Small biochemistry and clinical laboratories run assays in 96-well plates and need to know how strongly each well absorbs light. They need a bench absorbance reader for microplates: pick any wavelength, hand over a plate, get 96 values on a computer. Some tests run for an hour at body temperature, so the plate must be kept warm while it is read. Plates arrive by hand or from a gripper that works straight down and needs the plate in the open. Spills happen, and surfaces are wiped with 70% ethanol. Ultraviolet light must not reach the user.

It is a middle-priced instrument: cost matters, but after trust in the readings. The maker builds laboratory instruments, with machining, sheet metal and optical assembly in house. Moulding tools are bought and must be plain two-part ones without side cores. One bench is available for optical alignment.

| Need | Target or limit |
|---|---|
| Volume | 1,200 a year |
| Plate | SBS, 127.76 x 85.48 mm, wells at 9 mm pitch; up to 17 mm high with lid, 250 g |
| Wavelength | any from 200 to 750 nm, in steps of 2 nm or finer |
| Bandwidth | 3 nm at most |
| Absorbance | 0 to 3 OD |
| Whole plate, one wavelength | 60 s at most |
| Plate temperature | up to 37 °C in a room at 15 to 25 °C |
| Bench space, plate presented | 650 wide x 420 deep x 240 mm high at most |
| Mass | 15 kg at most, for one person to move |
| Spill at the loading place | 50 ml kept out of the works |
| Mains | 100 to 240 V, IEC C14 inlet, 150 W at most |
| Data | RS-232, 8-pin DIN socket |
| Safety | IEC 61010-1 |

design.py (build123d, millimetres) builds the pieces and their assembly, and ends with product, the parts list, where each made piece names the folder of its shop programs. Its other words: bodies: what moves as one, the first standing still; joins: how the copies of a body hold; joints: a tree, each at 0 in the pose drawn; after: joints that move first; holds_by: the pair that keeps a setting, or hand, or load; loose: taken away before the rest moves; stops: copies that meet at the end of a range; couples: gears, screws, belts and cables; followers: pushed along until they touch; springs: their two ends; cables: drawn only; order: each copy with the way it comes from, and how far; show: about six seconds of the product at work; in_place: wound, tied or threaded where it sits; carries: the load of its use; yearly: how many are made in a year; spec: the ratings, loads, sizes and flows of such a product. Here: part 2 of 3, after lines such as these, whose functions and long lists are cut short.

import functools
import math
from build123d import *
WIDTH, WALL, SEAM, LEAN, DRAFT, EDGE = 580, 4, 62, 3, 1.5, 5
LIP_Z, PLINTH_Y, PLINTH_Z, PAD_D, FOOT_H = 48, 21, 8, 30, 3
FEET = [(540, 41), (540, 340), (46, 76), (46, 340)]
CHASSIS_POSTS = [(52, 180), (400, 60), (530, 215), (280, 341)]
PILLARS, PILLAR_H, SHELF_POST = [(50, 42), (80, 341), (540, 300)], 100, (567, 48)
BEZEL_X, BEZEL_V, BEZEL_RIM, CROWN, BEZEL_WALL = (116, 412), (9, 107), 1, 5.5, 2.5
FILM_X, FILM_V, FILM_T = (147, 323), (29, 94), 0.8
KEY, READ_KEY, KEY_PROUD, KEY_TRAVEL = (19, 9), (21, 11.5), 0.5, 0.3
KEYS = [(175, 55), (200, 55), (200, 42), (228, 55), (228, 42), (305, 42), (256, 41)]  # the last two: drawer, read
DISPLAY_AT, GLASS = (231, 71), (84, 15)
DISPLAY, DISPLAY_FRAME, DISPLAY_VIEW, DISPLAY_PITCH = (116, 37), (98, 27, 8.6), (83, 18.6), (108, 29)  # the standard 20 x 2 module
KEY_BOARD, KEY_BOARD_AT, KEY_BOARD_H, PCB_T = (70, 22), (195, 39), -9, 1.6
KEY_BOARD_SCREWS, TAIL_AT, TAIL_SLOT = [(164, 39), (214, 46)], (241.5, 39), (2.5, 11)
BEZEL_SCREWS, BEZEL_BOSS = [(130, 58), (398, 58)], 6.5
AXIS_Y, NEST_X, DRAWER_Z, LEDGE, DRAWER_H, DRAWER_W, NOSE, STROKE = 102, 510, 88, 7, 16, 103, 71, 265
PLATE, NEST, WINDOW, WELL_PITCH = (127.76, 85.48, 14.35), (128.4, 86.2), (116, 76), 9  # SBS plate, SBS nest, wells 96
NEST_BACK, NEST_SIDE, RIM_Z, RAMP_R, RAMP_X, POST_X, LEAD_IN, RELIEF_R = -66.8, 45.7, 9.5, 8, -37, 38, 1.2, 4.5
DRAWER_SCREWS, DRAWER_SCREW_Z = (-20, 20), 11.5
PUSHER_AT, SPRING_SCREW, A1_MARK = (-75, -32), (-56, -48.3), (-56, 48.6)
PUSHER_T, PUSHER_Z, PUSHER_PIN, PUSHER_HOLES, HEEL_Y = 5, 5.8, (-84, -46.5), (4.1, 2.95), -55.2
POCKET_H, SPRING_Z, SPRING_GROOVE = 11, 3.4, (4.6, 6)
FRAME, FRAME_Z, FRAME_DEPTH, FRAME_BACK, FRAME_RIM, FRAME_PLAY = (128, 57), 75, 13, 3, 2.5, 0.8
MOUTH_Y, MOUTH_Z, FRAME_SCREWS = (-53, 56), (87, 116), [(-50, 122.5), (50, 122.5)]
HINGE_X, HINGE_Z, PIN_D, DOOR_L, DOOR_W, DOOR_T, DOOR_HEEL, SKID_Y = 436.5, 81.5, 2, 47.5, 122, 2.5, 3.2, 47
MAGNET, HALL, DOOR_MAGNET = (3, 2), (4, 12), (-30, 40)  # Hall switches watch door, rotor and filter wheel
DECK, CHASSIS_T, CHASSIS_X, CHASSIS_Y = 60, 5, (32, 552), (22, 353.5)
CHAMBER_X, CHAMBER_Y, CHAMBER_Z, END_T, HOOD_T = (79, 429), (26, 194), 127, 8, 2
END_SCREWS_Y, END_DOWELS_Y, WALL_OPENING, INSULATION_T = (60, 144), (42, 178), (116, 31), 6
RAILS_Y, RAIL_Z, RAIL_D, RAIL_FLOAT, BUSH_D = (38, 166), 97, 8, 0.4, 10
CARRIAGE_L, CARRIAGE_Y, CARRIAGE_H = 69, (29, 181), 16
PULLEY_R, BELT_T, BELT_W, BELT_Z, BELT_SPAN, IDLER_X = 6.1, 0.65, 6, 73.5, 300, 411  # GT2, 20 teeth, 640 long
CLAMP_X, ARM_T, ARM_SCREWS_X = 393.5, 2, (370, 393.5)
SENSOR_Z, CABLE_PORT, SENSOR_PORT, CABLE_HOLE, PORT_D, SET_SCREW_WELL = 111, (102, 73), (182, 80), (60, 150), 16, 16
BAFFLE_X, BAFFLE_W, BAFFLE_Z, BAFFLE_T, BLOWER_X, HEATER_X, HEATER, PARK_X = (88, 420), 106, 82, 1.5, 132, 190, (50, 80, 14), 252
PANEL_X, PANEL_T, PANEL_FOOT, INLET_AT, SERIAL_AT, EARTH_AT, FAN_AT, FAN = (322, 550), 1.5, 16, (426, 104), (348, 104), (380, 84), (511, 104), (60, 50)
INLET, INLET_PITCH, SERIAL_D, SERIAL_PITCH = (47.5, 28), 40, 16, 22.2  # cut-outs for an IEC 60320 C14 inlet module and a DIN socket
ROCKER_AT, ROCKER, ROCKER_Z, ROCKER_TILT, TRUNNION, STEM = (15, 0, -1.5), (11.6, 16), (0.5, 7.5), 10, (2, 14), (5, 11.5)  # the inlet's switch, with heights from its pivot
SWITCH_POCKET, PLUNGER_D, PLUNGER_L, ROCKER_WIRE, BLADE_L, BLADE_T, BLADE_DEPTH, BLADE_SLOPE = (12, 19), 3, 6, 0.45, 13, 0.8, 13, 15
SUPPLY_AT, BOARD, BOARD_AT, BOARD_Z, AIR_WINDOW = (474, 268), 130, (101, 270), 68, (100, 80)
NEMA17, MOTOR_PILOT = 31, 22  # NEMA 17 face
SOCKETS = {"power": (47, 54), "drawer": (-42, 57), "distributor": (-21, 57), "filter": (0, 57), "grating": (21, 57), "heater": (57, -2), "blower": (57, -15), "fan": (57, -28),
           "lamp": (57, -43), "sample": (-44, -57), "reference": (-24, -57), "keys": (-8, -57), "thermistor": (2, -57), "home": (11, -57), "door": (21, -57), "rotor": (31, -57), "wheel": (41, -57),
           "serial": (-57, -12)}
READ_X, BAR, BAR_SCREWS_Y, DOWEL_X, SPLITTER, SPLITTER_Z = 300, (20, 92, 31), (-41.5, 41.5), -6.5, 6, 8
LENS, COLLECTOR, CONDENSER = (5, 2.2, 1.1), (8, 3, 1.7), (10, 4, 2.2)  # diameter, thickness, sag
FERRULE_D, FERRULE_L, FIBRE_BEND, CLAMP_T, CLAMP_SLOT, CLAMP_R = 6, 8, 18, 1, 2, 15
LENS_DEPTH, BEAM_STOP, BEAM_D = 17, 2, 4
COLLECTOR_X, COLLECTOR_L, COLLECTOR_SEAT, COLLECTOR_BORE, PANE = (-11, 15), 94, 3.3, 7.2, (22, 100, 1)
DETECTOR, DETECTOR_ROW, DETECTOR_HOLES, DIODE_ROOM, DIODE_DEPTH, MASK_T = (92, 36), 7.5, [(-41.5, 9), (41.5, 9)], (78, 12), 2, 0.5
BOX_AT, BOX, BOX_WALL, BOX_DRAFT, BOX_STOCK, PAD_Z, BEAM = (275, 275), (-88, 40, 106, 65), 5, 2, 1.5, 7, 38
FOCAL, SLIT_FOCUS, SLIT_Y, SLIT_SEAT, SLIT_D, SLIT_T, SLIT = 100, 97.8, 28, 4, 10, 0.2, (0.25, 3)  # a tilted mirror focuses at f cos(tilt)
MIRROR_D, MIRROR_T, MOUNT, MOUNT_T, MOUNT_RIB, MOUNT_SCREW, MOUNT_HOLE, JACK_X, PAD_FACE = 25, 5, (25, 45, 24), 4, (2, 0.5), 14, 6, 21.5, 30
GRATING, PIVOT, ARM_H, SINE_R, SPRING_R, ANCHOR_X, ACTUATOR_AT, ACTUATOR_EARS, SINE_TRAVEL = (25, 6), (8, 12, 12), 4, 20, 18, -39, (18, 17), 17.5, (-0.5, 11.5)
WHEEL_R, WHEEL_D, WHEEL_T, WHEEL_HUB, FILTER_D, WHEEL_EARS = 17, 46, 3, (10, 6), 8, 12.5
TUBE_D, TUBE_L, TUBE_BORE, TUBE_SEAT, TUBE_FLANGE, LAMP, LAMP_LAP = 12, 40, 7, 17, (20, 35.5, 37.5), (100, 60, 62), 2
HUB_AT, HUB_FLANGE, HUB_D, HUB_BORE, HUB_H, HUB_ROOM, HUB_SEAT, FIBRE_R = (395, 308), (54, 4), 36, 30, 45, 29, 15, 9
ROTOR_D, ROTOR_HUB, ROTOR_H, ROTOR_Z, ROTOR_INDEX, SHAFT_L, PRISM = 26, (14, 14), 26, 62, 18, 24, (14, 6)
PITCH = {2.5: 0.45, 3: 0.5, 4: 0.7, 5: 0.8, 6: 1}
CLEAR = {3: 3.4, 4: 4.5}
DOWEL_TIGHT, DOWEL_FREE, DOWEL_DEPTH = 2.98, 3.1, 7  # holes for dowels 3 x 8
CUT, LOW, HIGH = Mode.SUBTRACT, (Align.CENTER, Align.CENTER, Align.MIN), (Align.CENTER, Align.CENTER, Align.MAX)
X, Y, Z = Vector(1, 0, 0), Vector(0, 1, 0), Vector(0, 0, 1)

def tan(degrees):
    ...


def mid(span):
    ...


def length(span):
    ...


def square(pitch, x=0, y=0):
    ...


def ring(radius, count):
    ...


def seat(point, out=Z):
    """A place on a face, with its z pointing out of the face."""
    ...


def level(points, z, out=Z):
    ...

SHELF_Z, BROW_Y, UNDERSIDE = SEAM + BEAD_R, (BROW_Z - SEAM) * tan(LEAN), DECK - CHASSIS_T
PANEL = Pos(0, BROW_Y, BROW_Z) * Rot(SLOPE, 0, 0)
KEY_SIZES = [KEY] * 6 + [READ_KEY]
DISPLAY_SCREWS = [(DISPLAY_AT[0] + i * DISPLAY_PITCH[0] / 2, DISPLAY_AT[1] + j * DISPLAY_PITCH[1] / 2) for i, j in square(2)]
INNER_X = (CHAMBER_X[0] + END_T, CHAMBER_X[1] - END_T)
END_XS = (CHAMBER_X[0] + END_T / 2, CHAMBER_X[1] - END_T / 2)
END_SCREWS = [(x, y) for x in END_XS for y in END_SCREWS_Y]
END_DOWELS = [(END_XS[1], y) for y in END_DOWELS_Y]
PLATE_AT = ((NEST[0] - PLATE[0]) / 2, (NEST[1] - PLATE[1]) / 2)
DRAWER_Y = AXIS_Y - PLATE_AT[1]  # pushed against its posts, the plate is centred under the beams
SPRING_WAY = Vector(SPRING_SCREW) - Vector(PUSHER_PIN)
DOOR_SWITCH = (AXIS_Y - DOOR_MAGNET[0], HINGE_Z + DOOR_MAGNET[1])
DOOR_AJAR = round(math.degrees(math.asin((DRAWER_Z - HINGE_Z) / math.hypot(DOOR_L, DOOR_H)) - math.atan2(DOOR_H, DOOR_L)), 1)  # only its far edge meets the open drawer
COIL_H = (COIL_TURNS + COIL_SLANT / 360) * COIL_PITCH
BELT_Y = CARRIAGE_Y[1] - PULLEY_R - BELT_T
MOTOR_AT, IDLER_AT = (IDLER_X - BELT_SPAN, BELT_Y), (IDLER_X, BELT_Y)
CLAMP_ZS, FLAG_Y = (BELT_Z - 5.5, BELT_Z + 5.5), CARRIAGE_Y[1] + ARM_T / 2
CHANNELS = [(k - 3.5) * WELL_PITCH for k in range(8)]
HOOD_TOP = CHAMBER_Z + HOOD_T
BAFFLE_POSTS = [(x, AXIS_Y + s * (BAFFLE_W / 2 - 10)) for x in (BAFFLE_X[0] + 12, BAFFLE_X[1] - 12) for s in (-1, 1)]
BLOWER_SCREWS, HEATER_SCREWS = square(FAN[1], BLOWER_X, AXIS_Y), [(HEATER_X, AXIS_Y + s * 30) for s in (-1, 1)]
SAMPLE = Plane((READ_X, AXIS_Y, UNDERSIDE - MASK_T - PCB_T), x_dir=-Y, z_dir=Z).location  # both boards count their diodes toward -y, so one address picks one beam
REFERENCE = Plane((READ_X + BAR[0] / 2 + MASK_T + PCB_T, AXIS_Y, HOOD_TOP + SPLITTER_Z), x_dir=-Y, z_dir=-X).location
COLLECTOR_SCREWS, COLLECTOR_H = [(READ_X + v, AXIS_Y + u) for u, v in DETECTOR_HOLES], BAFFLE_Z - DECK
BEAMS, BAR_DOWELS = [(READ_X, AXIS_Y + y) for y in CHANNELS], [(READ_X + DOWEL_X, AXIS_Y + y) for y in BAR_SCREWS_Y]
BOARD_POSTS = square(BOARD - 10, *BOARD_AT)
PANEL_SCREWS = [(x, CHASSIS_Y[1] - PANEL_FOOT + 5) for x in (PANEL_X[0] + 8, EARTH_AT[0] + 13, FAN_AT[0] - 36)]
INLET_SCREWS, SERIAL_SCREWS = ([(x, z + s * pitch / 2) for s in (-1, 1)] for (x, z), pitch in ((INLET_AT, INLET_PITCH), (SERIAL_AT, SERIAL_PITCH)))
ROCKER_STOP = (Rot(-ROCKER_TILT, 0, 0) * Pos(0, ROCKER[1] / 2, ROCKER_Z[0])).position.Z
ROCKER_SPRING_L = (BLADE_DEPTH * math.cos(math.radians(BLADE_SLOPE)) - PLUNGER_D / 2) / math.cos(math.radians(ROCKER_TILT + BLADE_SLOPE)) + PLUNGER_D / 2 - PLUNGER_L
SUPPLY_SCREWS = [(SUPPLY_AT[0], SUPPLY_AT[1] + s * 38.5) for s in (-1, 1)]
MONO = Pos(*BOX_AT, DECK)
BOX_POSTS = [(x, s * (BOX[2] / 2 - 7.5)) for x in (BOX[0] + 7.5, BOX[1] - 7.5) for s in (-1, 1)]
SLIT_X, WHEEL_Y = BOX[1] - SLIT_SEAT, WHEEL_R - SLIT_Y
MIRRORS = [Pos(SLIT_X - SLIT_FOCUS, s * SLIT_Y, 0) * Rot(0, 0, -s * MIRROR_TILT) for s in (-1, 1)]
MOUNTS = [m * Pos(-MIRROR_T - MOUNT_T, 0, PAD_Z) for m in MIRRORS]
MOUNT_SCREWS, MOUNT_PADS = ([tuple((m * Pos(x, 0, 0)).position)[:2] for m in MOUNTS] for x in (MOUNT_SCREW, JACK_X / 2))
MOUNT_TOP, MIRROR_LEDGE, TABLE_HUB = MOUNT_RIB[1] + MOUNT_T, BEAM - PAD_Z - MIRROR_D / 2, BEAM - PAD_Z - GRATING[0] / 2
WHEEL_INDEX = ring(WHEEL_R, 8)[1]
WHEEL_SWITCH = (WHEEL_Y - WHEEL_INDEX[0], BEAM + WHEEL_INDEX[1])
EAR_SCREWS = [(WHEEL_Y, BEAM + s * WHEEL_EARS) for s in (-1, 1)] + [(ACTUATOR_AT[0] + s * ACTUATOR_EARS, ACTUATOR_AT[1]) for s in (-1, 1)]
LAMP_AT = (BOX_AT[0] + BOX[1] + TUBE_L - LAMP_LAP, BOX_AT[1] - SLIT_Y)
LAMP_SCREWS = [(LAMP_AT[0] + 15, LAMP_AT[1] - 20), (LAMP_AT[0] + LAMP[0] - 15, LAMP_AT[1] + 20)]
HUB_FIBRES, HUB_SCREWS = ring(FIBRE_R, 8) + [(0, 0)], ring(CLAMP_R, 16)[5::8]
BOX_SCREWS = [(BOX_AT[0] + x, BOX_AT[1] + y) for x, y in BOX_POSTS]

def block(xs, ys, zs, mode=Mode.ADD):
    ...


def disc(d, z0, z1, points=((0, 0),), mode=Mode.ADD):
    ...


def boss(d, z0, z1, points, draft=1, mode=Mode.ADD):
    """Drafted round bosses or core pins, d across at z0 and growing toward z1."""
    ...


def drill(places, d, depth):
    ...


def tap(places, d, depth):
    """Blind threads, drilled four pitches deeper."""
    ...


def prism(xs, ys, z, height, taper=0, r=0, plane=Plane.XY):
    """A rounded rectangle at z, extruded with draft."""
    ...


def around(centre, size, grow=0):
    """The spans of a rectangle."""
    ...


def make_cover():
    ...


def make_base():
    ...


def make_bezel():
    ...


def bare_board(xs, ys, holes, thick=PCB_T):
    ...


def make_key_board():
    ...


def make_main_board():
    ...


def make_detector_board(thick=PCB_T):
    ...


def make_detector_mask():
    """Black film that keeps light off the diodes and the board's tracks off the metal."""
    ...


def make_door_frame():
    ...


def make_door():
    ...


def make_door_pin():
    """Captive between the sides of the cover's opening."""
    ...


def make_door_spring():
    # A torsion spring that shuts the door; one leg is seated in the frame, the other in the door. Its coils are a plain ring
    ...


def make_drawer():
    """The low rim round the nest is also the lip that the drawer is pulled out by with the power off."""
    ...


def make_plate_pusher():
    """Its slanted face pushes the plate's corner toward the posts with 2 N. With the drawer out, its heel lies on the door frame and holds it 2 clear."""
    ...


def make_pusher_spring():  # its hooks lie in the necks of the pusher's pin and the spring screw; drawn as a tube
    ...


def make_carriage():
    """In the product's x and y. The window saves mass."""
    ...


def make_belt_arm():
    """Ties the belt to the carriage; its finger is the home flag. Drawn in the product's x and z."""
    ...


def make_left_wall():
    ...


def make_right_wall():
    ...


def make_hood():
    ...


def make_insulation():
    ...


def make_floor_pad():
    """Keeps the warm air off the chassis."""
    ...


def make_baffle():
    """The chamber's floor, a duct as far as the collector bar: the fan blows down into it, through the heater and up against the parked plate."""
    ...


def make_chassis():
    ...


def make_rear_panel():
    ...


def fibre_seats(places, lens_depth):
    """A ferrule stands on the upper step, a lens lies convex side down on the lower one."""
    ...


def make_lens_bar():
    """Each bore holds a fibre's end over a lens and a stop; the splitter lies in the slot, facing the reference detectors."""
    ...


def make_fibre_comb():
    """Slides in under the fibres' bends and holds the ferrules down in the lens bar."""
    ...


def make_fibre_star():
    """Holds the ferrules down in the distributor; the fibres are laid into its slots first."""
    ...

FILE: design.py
def make_collector_bar():
    """Seats the collector lenses, and shields the sample detectors under the chassis from the duct's heat."""
    beams = level([(0, y) for y in CHANNELS], COLLECTOR_H)
    with BuildPart() as part:
        add(prism(COLLECTOR_X, (-COLLECTOR_L / 2, COLLECTOR_L / 2), 0, COLLECTOR_H, r=4))
        drill(beams, COLLECTOR[0] + 0.1, COLLECTOR_SEAT)
        drill(beams, COLLECTOR_BORE, COLLECTOR_H)
        tap(level([(v, u) for u, v in DETECTOR_HOLES], 0, -Z), 3, 10)
        drill(level([(DOWEL_X, y) for y in BAR_SCREWS_Y], 0, -Z), DOWEL_TIGHT, DOWEL_DEPTH)
    return part.part


@functools.cache
def box_hollow():
    """The monochromator's origin is under the grating's axis; its slits are in the +x wall."""
    top = BOX[3] + BOX_STOCK
    with BuildPart() as part:
        with BuildSketch(Plane.XY.offset(top)) as room:
            with Locations((mid(BOX[:2]), 0)):
                Rectangle(length(BOX[:2]) - 2 * BOX_WALL, BOX[2] - 2 * BOX_WALL)
            with Locations(*BOX_POSTS):
                Circle(4.5, mode=CUT)
            fillet(room.vertices(), 4)
        extrude(amount=BOX_WALL - top, taper=BOX_DRAFT)
        fillet(part.edges().group_by(Axis.Z)[0], 1.5)
        boss(PAD_FACE - 4, PAD_Z + 1, BOX_WALL, [(0, 0)] + MOUNT_PADS, 10, CUT)
        boss(9, PAD_Z + ARM_H + 1, BOX_WALL, [(ANCHOR_X, -SPRING_R)], 10, CUT)
    return part.part


def box_casting():
    top = BOX[3] + BOX_STOCK
    with BuildPart() as part:
        add(prism((BOX[0], BOX[1] + 3.5), (-BOX[2] / 2, BOX[2] / 2), top, -top - BOX_STOCK, BOX_DRAFT, 7.5))
        add(box_hollow(), mode=CUT)
    return part.part


def make_monochromator_box():
    def end(points):
        return [seat((BOX[1], y, z), X) for y, z in points]

    with BuildPart() as part:
        add(box_casting())
        block((BOX[0], BOX[1]), (-BOX[2], BOX[2]), (0, BOX[3]), Mode.INTERSECT)
        disc(PAD_FACE, PAD_Z, PAD_Z + 2, MOUNT_PADS, CUT)
        disc(PAD_FACE, PAD_Z - 0.5, PAD_Z + 2, mode=CUT)  # the table runs on the end of its bush
        drill(level([(ANCHOR_X, -SPRING_R)], PAD_Z + ARM_H + 2), 12, 2)
        disc(PIVOT[1], 0, PAD_Z, mode=CUT)
        disc(3, 0, PAD_Z + ARM_H, MOUNT_SCREWS + [(ANCHOR_X, -SPRING_R)], CUT)
        tap(level(BOX_POSTS, 0, -Z) + level(BOX_POSTS, BOX[3]), 3, 7)
        drill(end([(s * SLIT_Y, BEAM) for s in (-1, 1)]), SLIT_D + 0.1, SLIT_SEAT)
        drill(end([(s * SLIT_Y, BEAM) for s in (-1, 1)] + [(WHEEL_Y, BEAM)]), 6.5, 9)
        drill(end([ACTUATOR_AT]), 11.5, 9)
        drill(end(EAR_SCREWS), 3, 9)
        drill(end([WHEEL_SWITCH]), HALL[0] + 0.1, 9)
    return part.part


def make_monochromator_lid():
    with BuildPart() as part:
        add(prism(BOX[:2], (-BOX[2] / 2, BOX[2] / 2), 0, BAFFLE_T, r=4))
        disc(CLEAR[3], 0, BAFFLE_T, BOX_POSTS, CUT)
    return part.part


def make_mirror_mount():
    """A length of extrusion with a ledge for the mirror. It is swung and slid on its screw, and tipped about its rib by the jack screw."""
    ys = (-MOUNT[2] / 2, MOUNT[2] / 2)
    with BuildPart() as part:
        block((0, MOUNT_RIB[0]), ys, (0, MOUNT_RIB[1]))
        block((0, MOUNT[0]), ys, (MOUNT_RIB[1], MOUNT_TOP))
        block((0, MOUNT_T), ys, (MOUNT_TOP, MOUNT[1]))
        block((MOUNT_T, MOUNT_T + 3), ys, (MIRROR_LEDGE - 2, MIRROR_LEDGE))
        for d, x in ((MOUNT_HOLE, MOUNT_SCREW), (3, JACK_X)):
            disc(d, 0, MOUNT_TOP, [(x, 0)], CUT)
    return part.part


def make_grating_table():
    """The grating stands on the hub, which squares its grooves, with its face on the axis. One arm carries the sine pin, the other the spring."""
    back, top = GRATING[1] + 5, BEAM - PAD_Z + GRATING[0] / 2
    with BuildPart() as part:
        with BuildSketch() as outline:
            Polygon((-8, -9), (-3, -SPRING_R - 4), (3, -SPRING_R - 4), (back, -9), (back, 9), (3.5, SINE_R + 4.5), (-3.5, SINE_R + 4.5), (-8, 9), align=None)
            fillet(outline.vertices(), 2)
        extrude(amount=top)
        for ys in ((-30, -8), (8, 30)):
            block((-8, back), ys, (ARM_H, top), CUT)
        block((-8, GRATING[1]), (-8, 8), (TABLE_HUB, top), CUT)
        tap([seat((0, 0, 0), -Z)], 6, 13)
        disc(3.98, 0, ARM_H, [(0, SINE_R)], CUT)
        disc(3, 0, ARM_H, [(0, -SPRING_R)], CUT)
    return part.part


def make_grating_spring():  # its hooks lie in the necks of the two anchors; drawn as a tube
    return tube(5, 4.2, 0, -ANCHOR_X - 2)


def make_slit():
    with BuildPart() as part:
        disc(SLIT_D, 0, SLIT_T)
        Box(SLIT[0], SLIT[1], 1, mode=CUT)
    return part.part


def make_filter_wheel():
    with BuildPart() as part:
        disc(WHEEL_D, 0, WHEEL_T)
        disc(WHEEL_HUB[0], 0, WHEEL_T + WHEEL_HUB[1])
        disc(3.02, 0, WHEEL_T + WHEEL_HUB[1], mode=CUT)
        disc(FILTER_D + 0.1, 0, WHEEL_T, ring(WHEEL_R, 4), CUT)
        disc(MAGNET[0] + 0.1, 0, WHEEL_T, [WHEEL_INDEX], CUT)
        drill([seat((WHEEL_HUB[0] / 2, 0, WHEEL_T + WHEEL_HUB[1] / 2), X)], 3, WHEEL_HUB[0])
    return part.part


def make_lamp_tube():
    """Its lens images the arc on the entrance slit; its flange traps the light at the lamp's port."""
    with BuildPart() as part:
        disc(SLIT_D, SLIT_T - SLIT_SEAT, 0)
        disc(TUBE_D, 0, TUBE_L)
        disc(*TUBE_FLANGE)
        disc(TUBE_BORE, -SLIT_SEAT, TUBE_L, mode=CUT)
        drill([Pos(0, 0, TUBE_L)], SLIT_D + 0.1, TUBE_SEAT)
    return part.part


def make_distributor():
    """The feed fibre stands on the axis, the eight channel fibres round it, each at the focus of a lens."""
    with BuildPart() as part:
        disc(HUB_FLANGE[0], 0, HUB_FLANGE[1])
        disc(HUB_D, 0, HUB_H)
        disc(HUB_BORE, 0, HUB_ROOM, mode=CUT)
        fibre_seats(level(HUB_FIBRES, HUB_H), HUB_SEAT)
        disc(BEAM_D, HUB_ROOM, HUB_H, HUB_FIBRES, CUT)
        tap(level(HUB_SCREWS, HUB_H), 3, 6)
        drill([seat((-HUB_D / 2, 0, ROTOR_Z + ROTOR_INDEX - DECK), -X)], HALL[0] + 0.1, 5)
        disc(CLEAR[3], 0, HUB_FLANGE[1], square(NEMA17), CUT)
    return part.part


def make_rotor():
    """Stands on the end of the shaft. The prism in its vee turns the feed beam back up into one channel fibre."""
    with BuildPart() as part:
        disc(ROTOR_HUB[0], 0, ROTOR_HUB[1])
        disc(ROTOR_D, ROTOR_HUB[1], ROTOR_H)
        disc(5.05, 0, UNDERSIDE + SHAFT_L - ROTOR_Z, mode=CUT)
        add(Pos(FIBRE_R / 2, 0, ROTOR_H) * roof_prism(ROTOR_D), mode=CUT)
        drill([seat((-ROTOR_D / 2, 0, ROTOR_INDEX), -X)], MAGNET[0] + 0.1, MAGNET[1] + 0.5)
        drill([seat((ROTOR_HUB[0] / 2, 0, ROTOR_HUB[1] / 2), X)], 3, ROTOR_HUB[0] / 2)
    return part.part


# Standard and bought parts
def screw(d, long, head, high, sunk=False):
    with BuildPart() as part:
        disc(d, -long, 0)
        if sunk:
            Cone(d / 2, head / 2, high, align=HIGH)
        else:
            disc(head, 0, high)
            fillet(part.edges().group_by(Axis.Z)[-1], high / 4)
        with BuildSketch(Plane.XY.offset(0 if sunk else high)):
            RegularPolygon(0.35 * d, 6, major_radius=False)
        extrude(amount=-0.6 * high, mode=CUT)
    return part.part


def cap_screw(d, long):
    return screw(d, long, {3: 5.5, 4: 7}[d], d)


def tube(d, bore, z0, z1):
    with BuildPart() as part:
        disc(d, z0, z1)
        if bore:
            disc(bore, z0, z1, mode=CUT)
    return part.part


def stack(*steps, bore=0):
    """A round part from steps of diameter, bottom, top."""
    with BuildPart() as part:
        for step in steps:
            disc(*step)
        if bore:
            disc(bore, -100, 100, mode=CUT)
    return part.part


def slab(size, z0, z1, holes=(), d=3, depth=6):
    """A block with blind holes in its underside."""
    with BuildPart() as part:
        block(*around((0, 0), size), (z0, z1))
        if holes:
            disc(d, z0, z0 + depth, holes, CUT)
    return part.part


def hexagon(flats, high, d, depth, stud=0):
    """A nut, or a standoff with a stud below."""
    with BuildPart() as part:
        with BuildSketch():
            RegularPolygon(flats / 2, 6, major_radius=False)
        extrude(amount=high)
        disc(d, high - depth, high, mode=CUT)
        if stud:
            disc(d, -stud, 0)
    return part.part


def stepper():
    """NEMA 17"""
    with BuildPart() as part:
        block((-21, 21), (-21, 21), (-34, 0))
        chamfer(part.edges().filter_by(Axis.Z), 4)
        disc(MOTOR_PILOT, 0, 2)
        disc(3, -4.5, 0, square(NEMA17), CUT)
        disc(5.05, -20, 2, mode=CUT)
    return part.part


def flat_shaft(d, z0, z1):
    with BuildPart() as part:
        disc(d, z0, z1)
        block((0.4 * d, d), (-d, d), (3, z1), CUT)
    return part.part


def pulley():
    with BuildPart() as part:
        add(stack((16, -11, -3.5), (2 * PULLEY_R, -3.5, 3.5), (16, 3.5, 4.5), bore=5))
        drill([seat((8, 0, -7.5), X)], 3, 8)
    return part.part


def belt():  # only its back is drawn; its teeth mesh with pulley, idler and clamp
    with BuildPart() as part:
        with BuildSketch(), Locations((BELT_SPAN / 2, 0)):
            SlotCenterToCenter(BELT_SPAN, 2 * (PULLEY_R + BELT_T))
            SlotCenterToCenter(BELT_SPAN, 2 * PULLEY_R, mode=CUT)
        extrude(amount=BELT_W / 2, both=True)
    return part.part


def belt_clamp():
    with BuildPart() as part:
        add(slab((16, 17), 0, 4, [(0, z - BELT_Z) for z in CLAMP_ZS]))
        block((-8, 8), (-BELT_W / 2 - 0.2, BELT_W / 2 + 0.2), (0, BELT_T), CUT)
    return part.part


def home_sensor():
    with BuildPart() as part:
        block((-6, 6), (-3, 3), (0, 12))
        block((-2.5, 2.5), (-3, 3), (2.5, 12), CUT)
        block((-3.5, 3.5), (3, 11.5), (0, 1.5))
        disc(3.2, 0, 1.5, [(0, 8)], CUT)
    return part.part


def fan(size, pitch, thick):
    with BuildPart() as part:
        add(prism(*around((0, 0), (size, size)), 0, thick, r=4))
        disc(size - 3, 0, thick, mode=CUT)
        disc(size / 2.2, 0, thick)
        with PolarLocations(size / 2.9, 7):
            Box(size / 3, 1, thick / 2, align=LOW)
        disc(4.3, 0, thick, square(pitch), CUT)
    return part.part


def fan_guard():
    with BuildPart() as part:
        add(prism(*around((0, 0), (FAN[0], FAN[0]), 1), 0, 10, r=4))
        disc(FAN[0] - 4, 0, 8, mode=CUT)
        with GridLocations(6, 0, 7, 1):
            Box(4, 40, 30, mode=CUT)
        disc(5.2, 0, 2, square(FAN[1]), CUT)
        disc(9.6, 2, 10, square(FAN[1]), CUT)
    return part.part


def heater():
    """Hangs by its base; its fins lie along the air's way."""
    with BuildPart() as part:
        add(slab(HEATER[:2], -HEATER[2], 0))
        with Locations((0, 0, -4)), GridLocations(0, 4, 1, 19):
            Box(HEATER[0], 3, HEATER[2], align=HIGH, mode=CUT)
        disc(3, -HEATER[2], 0, [(0, y - AXIS_Y) for _, y in HEATER_SCREWS], CUT)
    return part.part


def flash_lamp():
    """In the product's x and y; the arc lies 19 behind the window."""
    with BuildPart() as part:
        block((LAMP_AT[0], LAMP_AT[0] + LAMP[0]), around(LAMP_AT, LAMP)[1], (0, LAMP[2]))
        drill(level(LAMP_SCREWS, 0, -Z), 3, 6)
        drill([seat((*LAMP_AT, BEAM), -X)], TUBE_D + 1.5, LAMP_LAP + 1)
    return part.part


def crest(depth):
    """Two slopes that meet under the rocker's pivot."""
    return [(y, -depth - abs(y) * tan(BLADE_SLOPE)) for y in (-BLADE_L / 2, 0, BLADE_L / 2)]


def switch_room():
    """Its ledges stop the rocker, and its floor carries the contact blade."""
    with BuildPart() as part:
        with BuildSketch(Plane.YZ):
            Polygon((-BLADE_L / 2, 0), *crest(BLADE_DEPTH + BLADE_T), (BLADE_L / 2, 0), align=None)
        extrude(amount=SWITCH_POCKET[0] / 2, both=True)
        block(*around((0, 0), SWITCH_POCKET), (ROCKER_STOP, ROCKER_Z[1]))
        Cylinder(TRUNNION[0] / 2 + 0.05, TRUNNION[1] + 0.4, rotation=(0, 90, 0))
    return part.part


def mains_inlet():
    """IEC 60320 C14, with fuse drawer and rocker."""
    with BuildPart() as part:
        add(prism(*around((0, 0), INLET, -0.25), 0, -20, r=1.5))
        add(prism((-29, 29), (-24, 24), 0, 3, r=5))
        disc(3.2, 0, 3, [(0, s * INLET_PITCH / 2) for s in (-1, 1)], CUT)
        add([prism((-21, -5), (-12, 12), 3, -17, r=2), Pos(ROCKER_AT) * switch_room()], mode=CUT)
        for x, y, long in ((-11, -7, 12), (-11, 7, 12), (-15, 0, 15)):
            block((x - 2, x + 2), (y - 1, y + 1), (-14, long - 14))
    return part.part


def mains_rocker():
    """The bore in its stem seats the spring and guides the plunger."""
    with BuildPart() as part:
        block(*around((0, 0), ROCKER), ROCKER_Z)
        block(*around((0, 0), (ROCKER[0], STEM[0])), (-STEM[1], ROCKER_Z[0]))
        Cylinder(TRUNNION[0] / 2, TRUNNION[1], rotation=(0, 90, 0))
        disc(PLUNGER_D + 0.2, -STEM[1], 0, mode=CUT)
    return part.part


def rocker_plunger():
    with BuildPart() as part:
        disc(PLUNGER_D, PLUNGER_D / 2 - PLUNGER_L, 0)
        with Locations((0, 0, PLUNGER_D / 2 - PLUNGER_L)):
            Sphere(PLUNGER_D / 2)
    return part.part


def contact_blade():
    # It tips onto its contact as the plunger passes its middle; drawn fixed, with the slope of either position and without contacts
    with BuildPart() as part:
        with BuildSketch(Plane.YZ) as side:
            Polygon(*crest(BLADE_DEPTH + BLADE_T), *crest(BLADE_DEPTH)[::-1], align=None)
            fillet(side.vertices().sort_by(Axis.Y)[-1], BLADE_T)
        extrude(amount=SWITCH_POCKET[0] / 2, both=True)
    return part.part


def serial_socket():
    with BuildPart() as part:
        with BuildSketch():
            SlotOverall(29, 19, rotation=90)
        extrude(amount=1.5)
        disc(SERIAL_D - 0.5, -14, 0)
        disc(3.2, 0, 1.5, [(0, s * SERIAL_PITCH / 2) for s in (-1, 1)], CUT)
        disc(1.5, -8, 1.5, [(0, 0)] + ring(3.5, 8)[:7], CUT)
    return part.part


def can_motor(d, long, ears, pilot, shaft):
    """A can-stack stepper with two ears along y."""
    with BuildPart() as part:
        with BuildSketch():
            SlotCenterToCenter(2 * ears, 7, rotation=90)
        extrude(amount=-1)
        disc(d, -long, 0)
        disc(pilot, 0, 1.5)
        disc(3.2, -1, 0, [(0, ears), (0, -ears)], CUT)
        disc(shaft + 0.05, 2 - long, 1.5, mode=CUT)
    return part.part


def lens(d, thick, sag):
    with BuildPart() as part:
        with BuildSketch(Plane.XZ):
            with BuildLine():
                Polyline((0, thick), (0, 0), (d / 2, 0), (d / 2, thick - sag))
                TangentArc((0, thick), (d / 2, thick - sag), tangent=(1, 0))
            make_face()
        revolve()
    return part.part


def roof_prism(long=PRISM[1]):
    with BuildPart() as part:
        with BuildSketch(Plane.XZ):
            Polygon((-PRISM[0] / 2, 0), (0, -PRISM[0] / 2), (PRISM[0] / 2, 0), align=None)
        extrude(amount=long / 2, both=True)
    return part.part


def keypad():
    # One closed sheet; its embossed keys and its window are drawn as pads let into it
    with BuildPart() as part:
        add(prism(FILM_X, FILM_V, 0, FILM_T, r=1.5))
        add([prism(*around(at, size, 0.02), FILM_T, -2 * KEY_TRAVEL, r=1) for at, size in zip(KEYS, KEY_SIZES)], mode=CUT)
        block(*around(DISPLAY_AT, GLASS), (0, FILM_T), CUT)
    return part.part


def key_pad(size):
    return prism(*around((0, 0), size), -KEY_TRAVEL, KEY_TRAVEL + KEY_PROUD, r=1)


def display():
    with BuildPart() as part:
        add(bare_board(*around(DISPLAY_AT, DISPLAY), DISPLAY_SCREWS))
        block(*around(DISPLAY_AT, DISPLAY_FRAME), (PCB_T, PCB_T + DISPLAY_FRAME[2]))
        block(*around(DISPLAY_AT, DISPLAY_VIEW), (PCB_T + DISPLAY_FRAME[2] - 2, PCB_T + DISPLAY_FRAME[2]), CUT)
    return part.part


def microplate():
    """SBS plate, wells 96"""
    with BuildPart() as part:
        add(prism(*around((0, 0), PLATE[:2]), 0, 2.41, r=3.2))
        add(prism(*around((0, 0), PLATE[:2], -2), 0, PLATE[2] - 0.6, r=2))
        add(prism(*around((0, 0), PLATE[:2], -3.2), 0, PLATE[2] - 1.8, r=1), mode=CUT)
        wells = [((k - 5.5) * WELL_PITCH, y) for k in range(12) for y in CHANNELS]
        disc(8.2, 2.6, PLATE[2], wells)
        disc(6.6, 3.6, PLATE[2], wells, CUT)
    return part.part


# Where things go
OUT = PANEL.z_axis.direction
DRAWER = Pos(NEST_X, DRAWER_Y, DRAWER_Z)
PUSHER_SPRING = DRAWER * seat(Vector(*PUSHER_PIN, SPRING_Z) + SPRING_WAY.normalized(), SPRING_WAY)
KEY_PLACES, BOARD_BACK = [PANEL * Pos(x, v, BEZEL_WALL + FILM_T) for x, v in KEYS], KEY_BOARD_H - PCB_T
FRAME_PLACE = Plane((CHAMBER_X[1], AXIS_Y, 0), x_dir=Y, z_dir=X).location
HINGE = Vector(HINGE_X, AXIS_Y, HINGE_Z)
DOOR = Pos(HINGE) * Rot(0, -DOOR_AJAR, 0) * Rot(0, 0, -90)
COIL = Plane(HINGE + Y * (COIL_H - SKID_Y), x_dir=X, z_dir=-Y).location * Rot(0, 0, DOOR_AJAR)
SENSOR = Plane((INNER_X[0], FLAG_Y, SENSOR_Z), x_dir=Y, z_dir=X).location
ROOF_Z = CHAMBER_Z - INSULATION_T
THERMISTOR = Vector(PARK_X, AXIS_Y, ROOF_Z)  # in the air over the parked plate
BAR_PLACE = Pos(READ_X, AXIS_Y, HOOD_TOP)
TABLE = MONO * Pos(0, 0, PAD_Z)
WHEEL_AXIS = (MONO * Pos(BOX[1], WHEEL_Y, BEAM)).position
WHEEL = Plane(WHEEL_AXIS - X * 9, x_dir=-Y, z_dir=-X).location
ACTUATOR = Plane((MONO * Pos(BOX[1], *ACTUATOR_AT)).position, x_dir=Z, z_dir=-X).location
SLITS = [Plane((MONO * Pos(SLIT_X, s * SLIT_Y, BEAM)).position, x_dir=Y, z_dir=X).location for s in (-1, 1)]
ANCHORS = [TABLE * Pos(x, -SPRING_R, ARM_H) for x in (0, ANCHOR_X)]
ROTOR = Pos(*HUB_AT, ROTOR_Z)
HALLS = [seat((CHAMBER_X[1] - HALL[1], *DOOR_SWITCH), X), ROTOR * seat((-ROTOR_D / 2 - 1.5 - HALL[1], 0, ROTOR_INDEX), X), MONO * seat((BOX[1] - 7 + HALL[1], *WHEEL_SWITCH), -X)]
BORES = level(BEAMS, HOOD_TOP + BAR[2]) + level([(HUB_AT[0] + x, HUB_AT[1] + y) for x, y in HUB_FIBRES], DECK + HUB_H)
LENS_R = (LENS[0] ** 2 / 4 + LENS[2] ** 2) / 2 / LENS[2]
LENSES = [place * Pos(0, 0, LENS[1] - LENS_R + math.sqrt(LENS_R ** 2 - stop ** 2 / 4) - depth) * Rot(180, 0, 0) for place, (depth, stop) in zip(BORES, [(LENS_DEPTH, BEAM_STOP)] * 8 + [(HUB_SEAT, BEAM_D)] * 9)]


def rear(point, proud=0, out=Y):
    return Plane((point[0], CHASSIS_Y[1] + proud, point[1]), x_dir=X, z_dir=out).location


EARTH_LUGS = [rear(EARTH_AT, -PANEL_T - 0.8 - 4 * k, -Y) for k in range(2)]  # the inlet's earth has a nut of its own
ROCKER_ON = rear(INLET_AT) * Pos(ROCKER_AT) * Rot(ROCKER_TILT, 0, 0)
PLUNGER = ROCKER_ON * Pos(0, 0, -ROCKER_SPRING_L)

if __name__ == "__main__":
    m3 = {long: cap_screw(3, long) for long in (6, 8, 10, 12)}
    m4 = {long: cap_screw(4, long) for long in (10, 12, 16)}
    washer, lock_nut = tube(9, 4.3, 0, 0.8), hexagon(5.5, 4, 3, 4)
    button, long_button, tapping = screw(3, 6, 5.7, 1.65), screw(3, 16, 5.7, 1.65), screw(2.9, 9.5, 5.5, 2.4)
    key = key_pad(KEY)
    motors = [Pos(*at, UNDERSIDE) for at in (MOTOR_AT, HUB_AT)]

    def at(places, part):
        return [place * part for place in places]

    assembly = Compound(children=[
        Pos() * make_base(),  # Base-1
        *at(level(FEET, FOOT_H), tube(20, 0, -FOOT_H, 0)),  # Foot
        Pos() * make_cover(),  # Cover-1
        *at(level(PILLARS, DECK + PILLAR_H, -Z) + level([SHELF_POST], SEAM, -Z), tube(5, 4, -8, 0)),  # Insert
        *at(level(PILLARS, DECK + PILLAR_H, -Z), hexagon(7, PILLAR_H, 4, 12, 7)),  # Pillar
        *at(level(CHASSIS_POSTS + PILLARS, UNDERSIDE - WALL, -Z) + level([SHELF_POST], SEAM - WALL, -Z), washer),  # Tower washer
        *at(level(PILLARS, UNDERSIDE - WALL - 0.8, -Z), m4[16]),  # Cover screw
        *at(level([SHELF_POST], SEAM - WALL - 0.8, -Z), m4[10]),  # Shelf screw
        PANEL * make_bezel(),  # Bezel-1
        *at([PANEL * seat((x, v, -WALL), -Z) for x, v in BEZEL_SCREWS], tube(9, 3.2, 0, 0.8)),  # Bezel washer
        *at([PANEL * seat((x, v, -WALL - 0.8), -Z) for x, v in BEZEL_SCREWS], tapping),  # Bezel screw
        PANEL * Pos(0, 0, BEZEL_WALL) * keypad(),  # Keypad film-1
        PANEL * Pos(*DISPLAY_AT, BEZEL_WALL) * slab(GLASS, 0, FILM_T),  # Keypad window-1
        *at(KEY_PLACES[:3], key),  # Temperature key
        *at(KEY_PLACES[3:5], key),  # Wavelength key
        KEY_PLACES[5] * key,  # Drawer key-1
        KEY_PLACES[6] * key_pad(READ_KEY),  # Read key-1
        PANEL * Pos(0, 0, BOARD_BACK) * make_key_board(),  # Key board-1
        *at([PANEL * seat((x, v, BOARD_BACK), -Z) for x, v in KEY_BOARD_SCREWS + DISPLAY_SCREWS], tapping),  # Key board screw
        PANEL * Pos(0, 0, BOARD_BACK) * display(),  # Display-1
        PANEL * Pos(*DISPLAY_AT, KEY_BOARD_H + DISPLAY_FRAME[2]) * slab(DISPLAY_VIEW, -2, 0),  # Display backlight-1
        FRAME_PLACE * make_door_frame(),  # Door frame-1
        *at([FRAME_PLACE * Pos(y, z, FRAME_BACK) for y, z in FRAME_SCREWS], screw(3, 10, 6.7, 1.86, True)),  # Frame screw
        DOOR * make_door(),  # Door-1
        *at([DOOR * Pos(*DOOR_MAGNET, DOOR_T - 0.5), ROTOR * seat((-ROTOR_D / 2, 0, ROTOR_INDEX), X), WHEEL * Pos(*WHEEL_INDEX)], tube(MAGNET[0], 0, 0, MAGNET[1])),  # Magnet
        *at(HALLS, tube(HALL[0], 0, 0, HALL[1])),  # Hall switch
        seat(HINGE, Y) * make_door_pin(),  # Door pin-1
        COIL * make_door_spring(),  # Door spring-1
        DRAWER * make_drawer(),  # Drawer-1
        *at([DRAWER * seat((NEST_BACK, y, DRAWER_SCREW_Z), X) for y in DRAWER_SCREWS], screw(3, 30, 6.7, 1.86, True)),  # Drawer screw
        DRAWER * Pos(0, 0, PUSHER_Z) * make_plate_pusher(),  # Plate pusher-1
        DRAWER * Pos(*PUSHER_AT, POCKET_H) * stack((3, 0, 4), (4, -6, 0), (7, -9, -6)),  # Pusher screw-1
        DRAWER * Pos(*PUSHER_AT, POCKET_H - 6) * washer,  # Pusher washer-1
        DRAWER * Pos(*PUSHER_PIN, PUSHER_Z) * stack((3, -0.5, PUSHER_T), (2, -4.3, -0.5), (3, -5, -4.3)),  # Pusher pin-1
        PUSHER_SPRING * make_pusher_spring(),  # Pusher spring-1
        DRAWER * Pos(*SPRING_SCREW, DRAWER_H) * (screw(2.5, 16, 5, 2.1) - tube(3, 1.5, -14.5, -10.7)),  # Spring screw-1

        DRAWER * Pos(*PLATE_AT, LEDGE) * microplate(),  # Microplate-1
        Pos(0, 0, UNDERSIDE) * make_chassis(),  # Chassis-1
        *at(level(CHASSIS_POSTS, UNDERSIDE - WALL - 0.8, -Z), m4[10]),  # Chassis screw
        *at([Pos(*CABLE_HOLE, DECK), *[seat((CHAMBER_X[0], *p), -X) for p in (CABLE_PORT, SENSOR_PORT)]], stack((PORT_D, -5, 0), (PORT_D + 3, 0, 1.5), bore=11)),  # Cable bush
        Plane.YZ.offset(CHAMBER_X[0]).location * make_left_wall(),  # Left wall-1
        Plane.YZ.offset(INNER_X[1]).location * make_right_wall(),  # Right wall-1
        *at(level(END_SCREWS, UNDERSIDE, -Z), m4[12]),  # Wall screw
        *at(level(BAR_DOWELS + END_DOWELS, DECK - 4) + level(END_DOWELS, HOOD_TOP - 8) + level(BAR_DOWELS, CHAMBER_Z), tube(3, 0, 0, 8)),  # Dowel
        *at([seat((CHAMBER_X[0], y, RAIL_Z), X) for y in RAILS_Y], tube(RAIL_D, 0, 0, length(CHAMBER_X))),  # Rail
        *at(level([(END_XS[0], y) for y in RAILS_Y], RAIL_Z + RAIL_D / 2 + 6), tube(4, 0, -6, 0)),  # Rail set screw
        Pos(0, 0, RAIL_Z) * make_carriage(),  # Carriage-1
        *at([seat((x, y, RAIL_Z), X) for x in (INNER_X[1] - CARRIAGE_L, INNER_X[1] - 10) for y in RAILS_Y], tube(BUSH_D, RAIL_D + 0.05, 0, 10)),  # Carriage bush
        Plane.XZ.offset(-CARRIAGE_Y[1] - ARM_T).location * make_belt_arm(),  # Belt arm-1
        Plane((CLAMP_X, CARRIAGE_Y[1], BELT_Z), x_dir=X, z_dir=-Y).location * belt_clamp(),  # Belt clamp-1
        *at([seat((x, CARRIAGE_Y[1] + ARM_T, z), Y) for x, z in [(x, RAIL_Z) for x in ARM_SCREWS_X] + [(CLAMP_X, z) for z in CLAMP_ZS]], m3[6]),  # Arm screw
        *at(motors, stepper()),  # Stepper motor
        *at(motors, flat_shaft(5, -20, SHAFT_L)),  # Stepper shaft
        *at(level(square(NEMA17, *MOTOR_AT), DECK), m3[8]),  # Motor screw
        Pos(*MOTOR_AT, BELT_Z) * pulley(),  # Pulley-1
        *at([seat((MOTOR_AT[0] + 7, BELT_Y, BELT_Z - 7.5), X), ROTOR * seat((7, 0, ROTOR_HUB[1] / 2), X)], tube(3, 0, -5, 0)),  # Hub set screw
        Pos(*IDLER_AT, DECK) * stack((5, -5, 0), (9, 0, BELT_Z - DECK - 4.6), (5, 0, BELT_Z - DECK + 4.6), (8, BELT_Z - DECK + 4.6, BELT_Z - DECK + 7)),  # Idler stud-1
        Pos(*IDLER_AT, BELT_Z) * stack((16, -4.5, -3.5), (2 * PULLEY_R, -3.5, 3.5), (16, 3.5, 4.5), bore=5.05),  # Idler-1
        Pos(*MOTOR_AT, BELT_Z) * belt(),  # Belt-1
        SENSOR * home_sensor(),  # Home sensor-1
        SENSOR * Pos(0, 8, 1.5) * m3[8],  # Sensor screw-1
        *at([SAMPLE, REFERENCE], make_detector_board()),  # Detector board
        *at([place * Pos(0, 0, PCB_T) for place in (SAMPLE, REFERENCE)], make_detector_mask()),  # Detector mask
        *at([REFERENCE * seat((u, v, 0), -Z) for u, v in DETECTOR_HOLES], screw(3, 8, 5.7, 1.65)),  # Detector screw
        Pos(READ_X, AXIS_Y, DECK) * make_collector_bar(),  # Collector bar-1
        *at([SAMPLE * seat((u, v, 0), -Z) for u, v in DETECTOR_HOLES], long_button),  # Collector screw
        *at(level(BAFFLE_POSTS, DECK), hexagon(5.5, BAFFLE_Z - DECK, 3, 6, 5)),  # Baffle standoff
        Pos(0, 0, BAFFLE_Z) * make_baffle(),  # Baffle-1
        *at(level(BAFFLE_POSTS, BAFFLE_Z + BAFFLE_T), button),  # Baffle screw
        *at(level(BEAMS, BAFFLE_Z - COLLECTOR_SEAT), lens(*COLLECTOR)),  # Collector lens
        *at([Pos(READ_X, AXIS_Y, z) for z in (BAFFLE_Z + BAFFLE_T, ROOF_Z - PANE[2])], slab(PANE[:2], 0, PANE[2])),  # Chamber window
        Pos(HEATER_X, AXIS_Y, BAFFLE_Z) * heater(),  # Heater-1
        *at(level(HEATER_SCREWS, BAFFLE_Z + BAFFLE_T), button),  # Heater screw
        Pos(0, 0, DECK) * make_floor_pad(),  # Floor pad-1
        Pos(THERMISTOR) * slab((6, 4), -2, 0),  # Thermistor-1
        Pos(BLOWER_X, AXIS_Y, BAFFLE_Z - 10) * fan(*FAN, 10),  # Chamber fan-1
        *at(level(BLOWER_SCREWS, BAFFLE_Z + BAFFLE_T), long_button),  # Chamber fan screw
        Pos() * make_hood(),  # Hood-1
        *at(level(END_SCREWS, HOOD_TOP), button),  # Hood screw
        Pos(0, 0, ROOF_Z) * make_insulation(),  # Insulation-1
        BAR_PLACE * make_lens_bar(),  # Lens bar-1
        *at(level([(READ_X, AXIS_Y + y) for y in BAR_SCREWS_Y], CHAMBER_Z, -Z), button),  # Bar screw
        BAR_PLACE * slab((SPLITTER, 68), SPLITTER_Z - SPLITTER / 2, SPLITTER_Z + SPLITTER / 2),  # Beam splitter-1
        *at(LENSES, lens(*LENS)),  # Channel lens
        *at(BORES, tube(FERRULE_D, 1, -FERRULE_L, 0)),  # Fibre ferrule
        BAR_PLACE * Pos(0, 0, BAR[2]) * make_fibre_comb(),  # Fibre comb-1
        BORES[-1] * make_fibre_star(),  # Fibre star-1
        *at([BAR_PLACE * Pos(0, y, BAR[2] + CLAMP_T) for y in BAR_SCREWS_Y] + [BORES[-1] * Pos(x, y, CLAMP_T) for x, y in HUB_SCREWS], button),  # Fibre screw
        Pos(*HUB_AT, DECK) * make_distributor(),  # Distributor-1
        *at(level(square(NEMA17, *HUB_AT), DECK + HUB_FLANGE[1]), m3[12]),  # Distributor screw
        ROTOR * make_rotor(),  # Rotor-1
        ROTOR * Pos(FIBRE_R / 2, 0, ROTOR_H) * roof_prism(),  # Prism-1
        MONO * make_monochromator_box(),  # Monochromator box-1
        *at(level(BOX_SCREWS + LAMP_SCREWS, UNDERSIDE, -Z), m3[10]),  # Optics screw
        MONO * Pos(0, 0, BOX[3]) * make_monochromator_lid(),  # Monochromator lid-1
        *at(level(BOX_SCREWS, DECK + BOX[3] + BAFFLE_T), button),  # Lid screw
        *at([MONO * m for m in MOUNTS], make_mirror_mount()),  # Mirror mount
        *at([MONO * m * Pos(MOUNT_SCREW, 0, MOUNT_TOP) for m in MOUNTS], tube(9, 3.2, 0, 0.8)),  # Mount washer
        *at([MONO * m * Pos(MOUNT_SCREW, 0, MOUNT_TOP + 0.8) for m in MOUNTS], m3[10]),  # Mount screw
        *at([MONO * m * Pos(JACK_X, 0, 8) for m in MOUNTS], tube(3, 0, -8, 0)),  # Jack screw
        *at([MONO * m * seat((-MIRROR_T, 0, BEAM), X) for m in MIRRORS], tube(MIRROR_D, 0, 0, MIRROR_T + 0.4) - Pos(0, 0, MIRROR_T + 2 * FOCAL) * Sphere(2 * FOCAL, rotation=(90, 0, 0))),  # Mirror
        TABLE * make_grating_table(),  # Grating table-1
        TABLE * tube(PIVOT[1], PIVOT[0] + 0.02, -PIVOT[2], 0),  # Table bush-1
        TABLE * stack((6, 0, 11), (PIVOT[0], -PIVOT[2] - 0.1, 0), (13, -PIVOT[2] - 5.6, -PIVOT[2] - 0.1)),  # Pivot screw-1
        TABLE * Pos(0, SINE_R) * tube(4, 0, 0, 16),  # Sine pin-1
        MONO * Pos(GRATING[1] / 2, 0, BEAM) * slab((GRATING[1], GRATING[0]), -GRATING[0] / 2, GRATING[0] / 2),  # Grating-1
        *at(ANCHORS, stack((3, -4, 0), (5, 0, 2), (2, 2, 9), (4, 9, 10))),  # Spring anchor
        ANCHORS[1] * seat((1, 0, 5.5), X) * make_grating_spring(),  # Grating spring-1
        ACTUATOR * can_motor(26, 28, ACTUATOR_EARS, 11, 4),  # Grating actuator-1
        ACTUATOR * stack((4, -25, BOX[1] - 5), (10, BOX[1] - 5, BOX[1] - 2)),  # Actuator rod-1
        Plane(WHEEL_AXIS, x_dir=-Y, z_dir=-X).location * can_motor(19, 16, WHEEL_EARS, 6, 3),  # Filter motor-1
        Plane(WHEEL_AXIS, x_dir=-Y, z_dir=-X).location * flat_shaft(3, -14, 18),  # Filter shaft-1
        *at([MONO * seat((BOX[1] + 1, y, z), X) for y, z in EAR_SCREWS], m3[6]),  # Ear screw
        WHEEL * make_filter_wheel(),  # Filter wheel-1
        WHEEL * seat((5.2, 0, WHEEL_T + WHEEL_HUB[1] / 2), X) * tube(3, 0, -4, 0),  # Wheel set screw-1
        *at([WHEEL * Pos(*p) for p in ring(WHEEL_R, 4)[1:]], tube(FILTER_D, 0, 0.5, 2.5)),  # Order filter
        *at(SLITS, make_slit()),  # Slit
        SLITS[0] * Pos(0, 0, SLIT_SEAT) * make_lamp_tube(),  # Lamp tube-1
        SLITS[0] * Pos(0, 0, SLIT_SEAT + TUBE_L - TUBE_SEAT) * lens(*CONDENSER),  # Condenser lens-1
        SLITS[1] * tube(SLIT_D, 1, SLIT_T, 16),  # Feed ferrule-1
        Pos(0, 0, DECK) * flash_lamp(),  # Flash lamp-1
        Pos(*SUPPLY_AT, DECK) * slab((30, 129), 0, 97, [(0, y - SUPPLY_AT[1]) for x, y in SUPPLY_SCREWS], depth=5),  # Power supply-1
        *at(level(SUPPLY_SCREWS, UNDERSIDE, -Z), m3[8]),  # Supply screw
        *at(level(BOARD_POSTS, DECK), hexagon(5.5, BOARD_Z - DECK, 3, 6, 5)),  # Board standoff
        Pos(*BOARD_AT, BOARD_Z) * make_main_board(),  # Main board-1
        *at(level(BOARD_POSTS, BOARD_Z + PCB_T), button),  # Board screw
        Pos() * make_rear_panel(),  # Rear panel-1
        *at(level(PANEL_SCREWS, DECK + PANEL_T), m3[6]),  # Panel screw
        *at([rear(p, -PANEL_T, -Y) for p in INLET_SCREWS], stack((4.2, -0.9, 0), (6.3, 0, 1.5), bore=3)),  # Clinch nut
        rear(INLET_AT) * mains_inlet(),  # Mains inlet-1
        ROCKER_ON * mains_rocker(),  # Mains rocker-1
        PLUNGER * rocker_plunger(),  # Rocker plunger-1
        PLUNGER * tube(PLUNGER_D, PLUNGER_D - 2 * ROCKER_WIRE, 0, ROCKER_SPRING_L),  # Rocker spring-1
        rear(INLET_AT) * Pos(ROCKER_AT) * contact_blade(),  # Contact blade-1
        rear(SERIAL_AT) * serial_socket(),  # Serial socket-1
        *at([rear(p, 3) for p in INLET_SCREWS] + [rear(p, 1.5) for p in SERIAL_SCREWS], m3[8]),  # Socket screw
        *at(level(BLOWER_SCREWS, BAFFLE_Z - 10, -Z) + [rear(p, -PANEL_T, -Y) for p in SERIAL_SCREWS], lock_nut),  # Lock nut
        rear(EARTH_AT, 0, -Y) * tube(4, 0, 0, 12),  # Earth stud-1
        rear(EARTH_AT, -PANEL_T, -Y) * tube(8, 4.3, 0, 0.8),  # Earth washer-1
        *at(EARTH_LUGS, tube(8, 4.3, 0, 0.8)),  # Earth lug
        *at([p * Pos(0, 0, 0.8) for p in EARTH_LUGS], hexagon(7, 3.2, 4, 3.2)),  # Earth nut
        rear(FAN_AT, -PANEL_T, -Y) * fan(*FAN, 15),  # Cooling fan-1
        rear(FAN_AT) * fan_guard(),  # Fan filter-1
        *at([rear(p, 2) for p in square(FAN[1], *FAN_AT)], screw(4.8, 13, 9.1, 4)),  # Fan screw
    ])


def made(folder, material, finish, **more):
    return {"folder": folder, "material": material, "finish": finish, **more}


def bought(name, material=None, finish=None, **more):
    return {"bought": name, **({"material": material, "finish": finish or material} if material else {}), **more}


def threads(d, points, z0, z1, male=False):
    return [{"male": male, "d": d, "pitch": PITCH[d], "from": [x, y, z0], "to": [x, y, z1]} for x, y in points]


def standoff(d, long, stud, depth):
    return bought(f"hex standoff M{d} x {long}, male-female", "steel", "nickel", threads=threads(d, [(0, 0)], 0, -stud, True) + threads(d, [(0, 0)], long, long - depth))


def copies(name, last, first=1):
    return [f"{name}-{k}" for k in range(first, last + 1)]


def joined(names, to, how):
    return [[name, to, how] for name in names]


def put(names, way=Z, travel=40):
    return {"put": [names] if isinstance(names, str) else names, "from": way, "travel": travel}


def group(name, first, steps, way=Z, travel=150):
    return [{"group": name, "steps": [{"put": [first]}, *steps]}, put("@" + name, way, travel)]


def cable(d, finish, *points):
    """A cable on the fixed body that runs smoothly through the points."""
    p = [Vector(point) for point in points]
    return {"d": d, "finish": finish, "through": [["frame", p[k], (p[min(k + 1, len(p) - 1)] - p[max(k - 1, 0)]).normalized()] for k in range(len(p))]}


def fibre(*steps):
    """A bundle of fine quartz fibres through points, each with its direction."""
    return {"d": 1.5, "finish": "black plastic", "through": [["frame", Vector(point), way] for point, way in steps]}


def channel_fibre(k):
    start, end, way = BORES[8 + k].position, BORES[k].position, (Y + X * (0.7 - 0.06 * k)).normalized()
    return fibre((start, Z), (start + Z * 35, Z), (start + Z * 60 - way * 25, -way), (end + (Z + way) * FIBRE_BEND, -way), (end, -Z))


def pair(*points, gap=Y, plug=(), row=X):
    return [cable(1.5, colour, *[p + row * 1.5 * side for p in plug], *[Vector(p) + gap * side for p in points]) for colour, side in (("red plastic", -1), ("black plastic", 1))]


def wires(socket, *points, gap=Y):
    """From a socket of the main board, where the leads lie side by side along its row of pins."""
    x, y = SOCKETS[socket]
    start = Vector(BOARD_AT[0] + x, BOARD_AT[1] + y, BOARD_Z + PCB_T)
    return pair(*points, gap=gap, plug=(start, start + Z * 25), row=X if abs(y) > abs(x) else (Y * -x).normalized())


def on_panel(*points):
    return [(PANEL * Pos(*point)).position for point in points]


def act(name, joint, grip, at, by, curve):
    return {"act": name, "joint": joint, "from": curve[0][0], "to": curve[-1][0], "grip": grip, "at": at, "hold": "Base-1", "by": by, "curve": curve, "source": "worked"}


def key_press(k):
    return act("key press", f"key {k}", KEY_CAPS[k - 1], KEY_PLACES[k - 1].position + OUT * KEY_PROUD, ["snap dome of the bought keypad"], [[0, 0], [0.15, 2.5], [0.25, 1.3], [KEY_TRAVEL, 3]])


HOUSING, ALU, SHEET, BLACK, IVORY = "PC-ABS V0", "aluminium 6061-T6", "aluminium 5052-H32", "black paint", "#dcdcd6 plastic"
STEPPER, LCD = "stepper motor NEMA 17, 0.9 degree, 24 V 5 W, 0.26 Nm", "LCD display 2 x 20, I2C, green LED backlight 5 V 0.3 W"
IDLER, ACTUATOR_NAME, FILTER_MOTOR = "GT2 idler, 20 teeth, ball bearing on M5 stud", "captive linear stepper actuator 26 mm, 12 mm stroke, 0.0127 mm a step, 24 V 3 W", "can-stack stepper motor 19 mm, 24 V 2 W"
KEYPAD = "sealed self-adhesive membrane keypad, 7 snap domes 2.5 N, with window and tail"
INLET_NAME = f"mains inlet IEC C14 with fuse T3.15A and rocker switch 5 N, 250 V; its compression spring {ROCKER_WIRE} x {PLUNGER_D}, free length 10, 2.7 N/mm"
INLET_PARTS = ["Mains inlet-1", "Mains rocker-1", "Rocker plunger-1", "Rocker spring-1", "Contact blade-1"]
KEY_CAPS = copies("Temperature key", 3) + copies("Wavelength key", 2) + ["Drawer key-1", "Read key-1"]
PLATE_GRIP = (DRAWER * Pos(*PLATE_AT, LEDGE + 10)).position
INTO_CHAMBER = [(72, 212, 98), (62, 180, 88), (62, CABLE_PORT[0] + 10, 76), (CHAMBER_X[0] - 4, *CABLE_PORT), (INNER_X[0] + 5, *CABLE_PORT)]
TO_SENSORS = [(72, 212, 98), (64, 192, 84), (CHAMBER_X[0] - 4, *SENSOR_PORT), (INNER_X[0] + 1, *SENSOR_PORT), (INNER_X[0] + 2, 188, 92)]
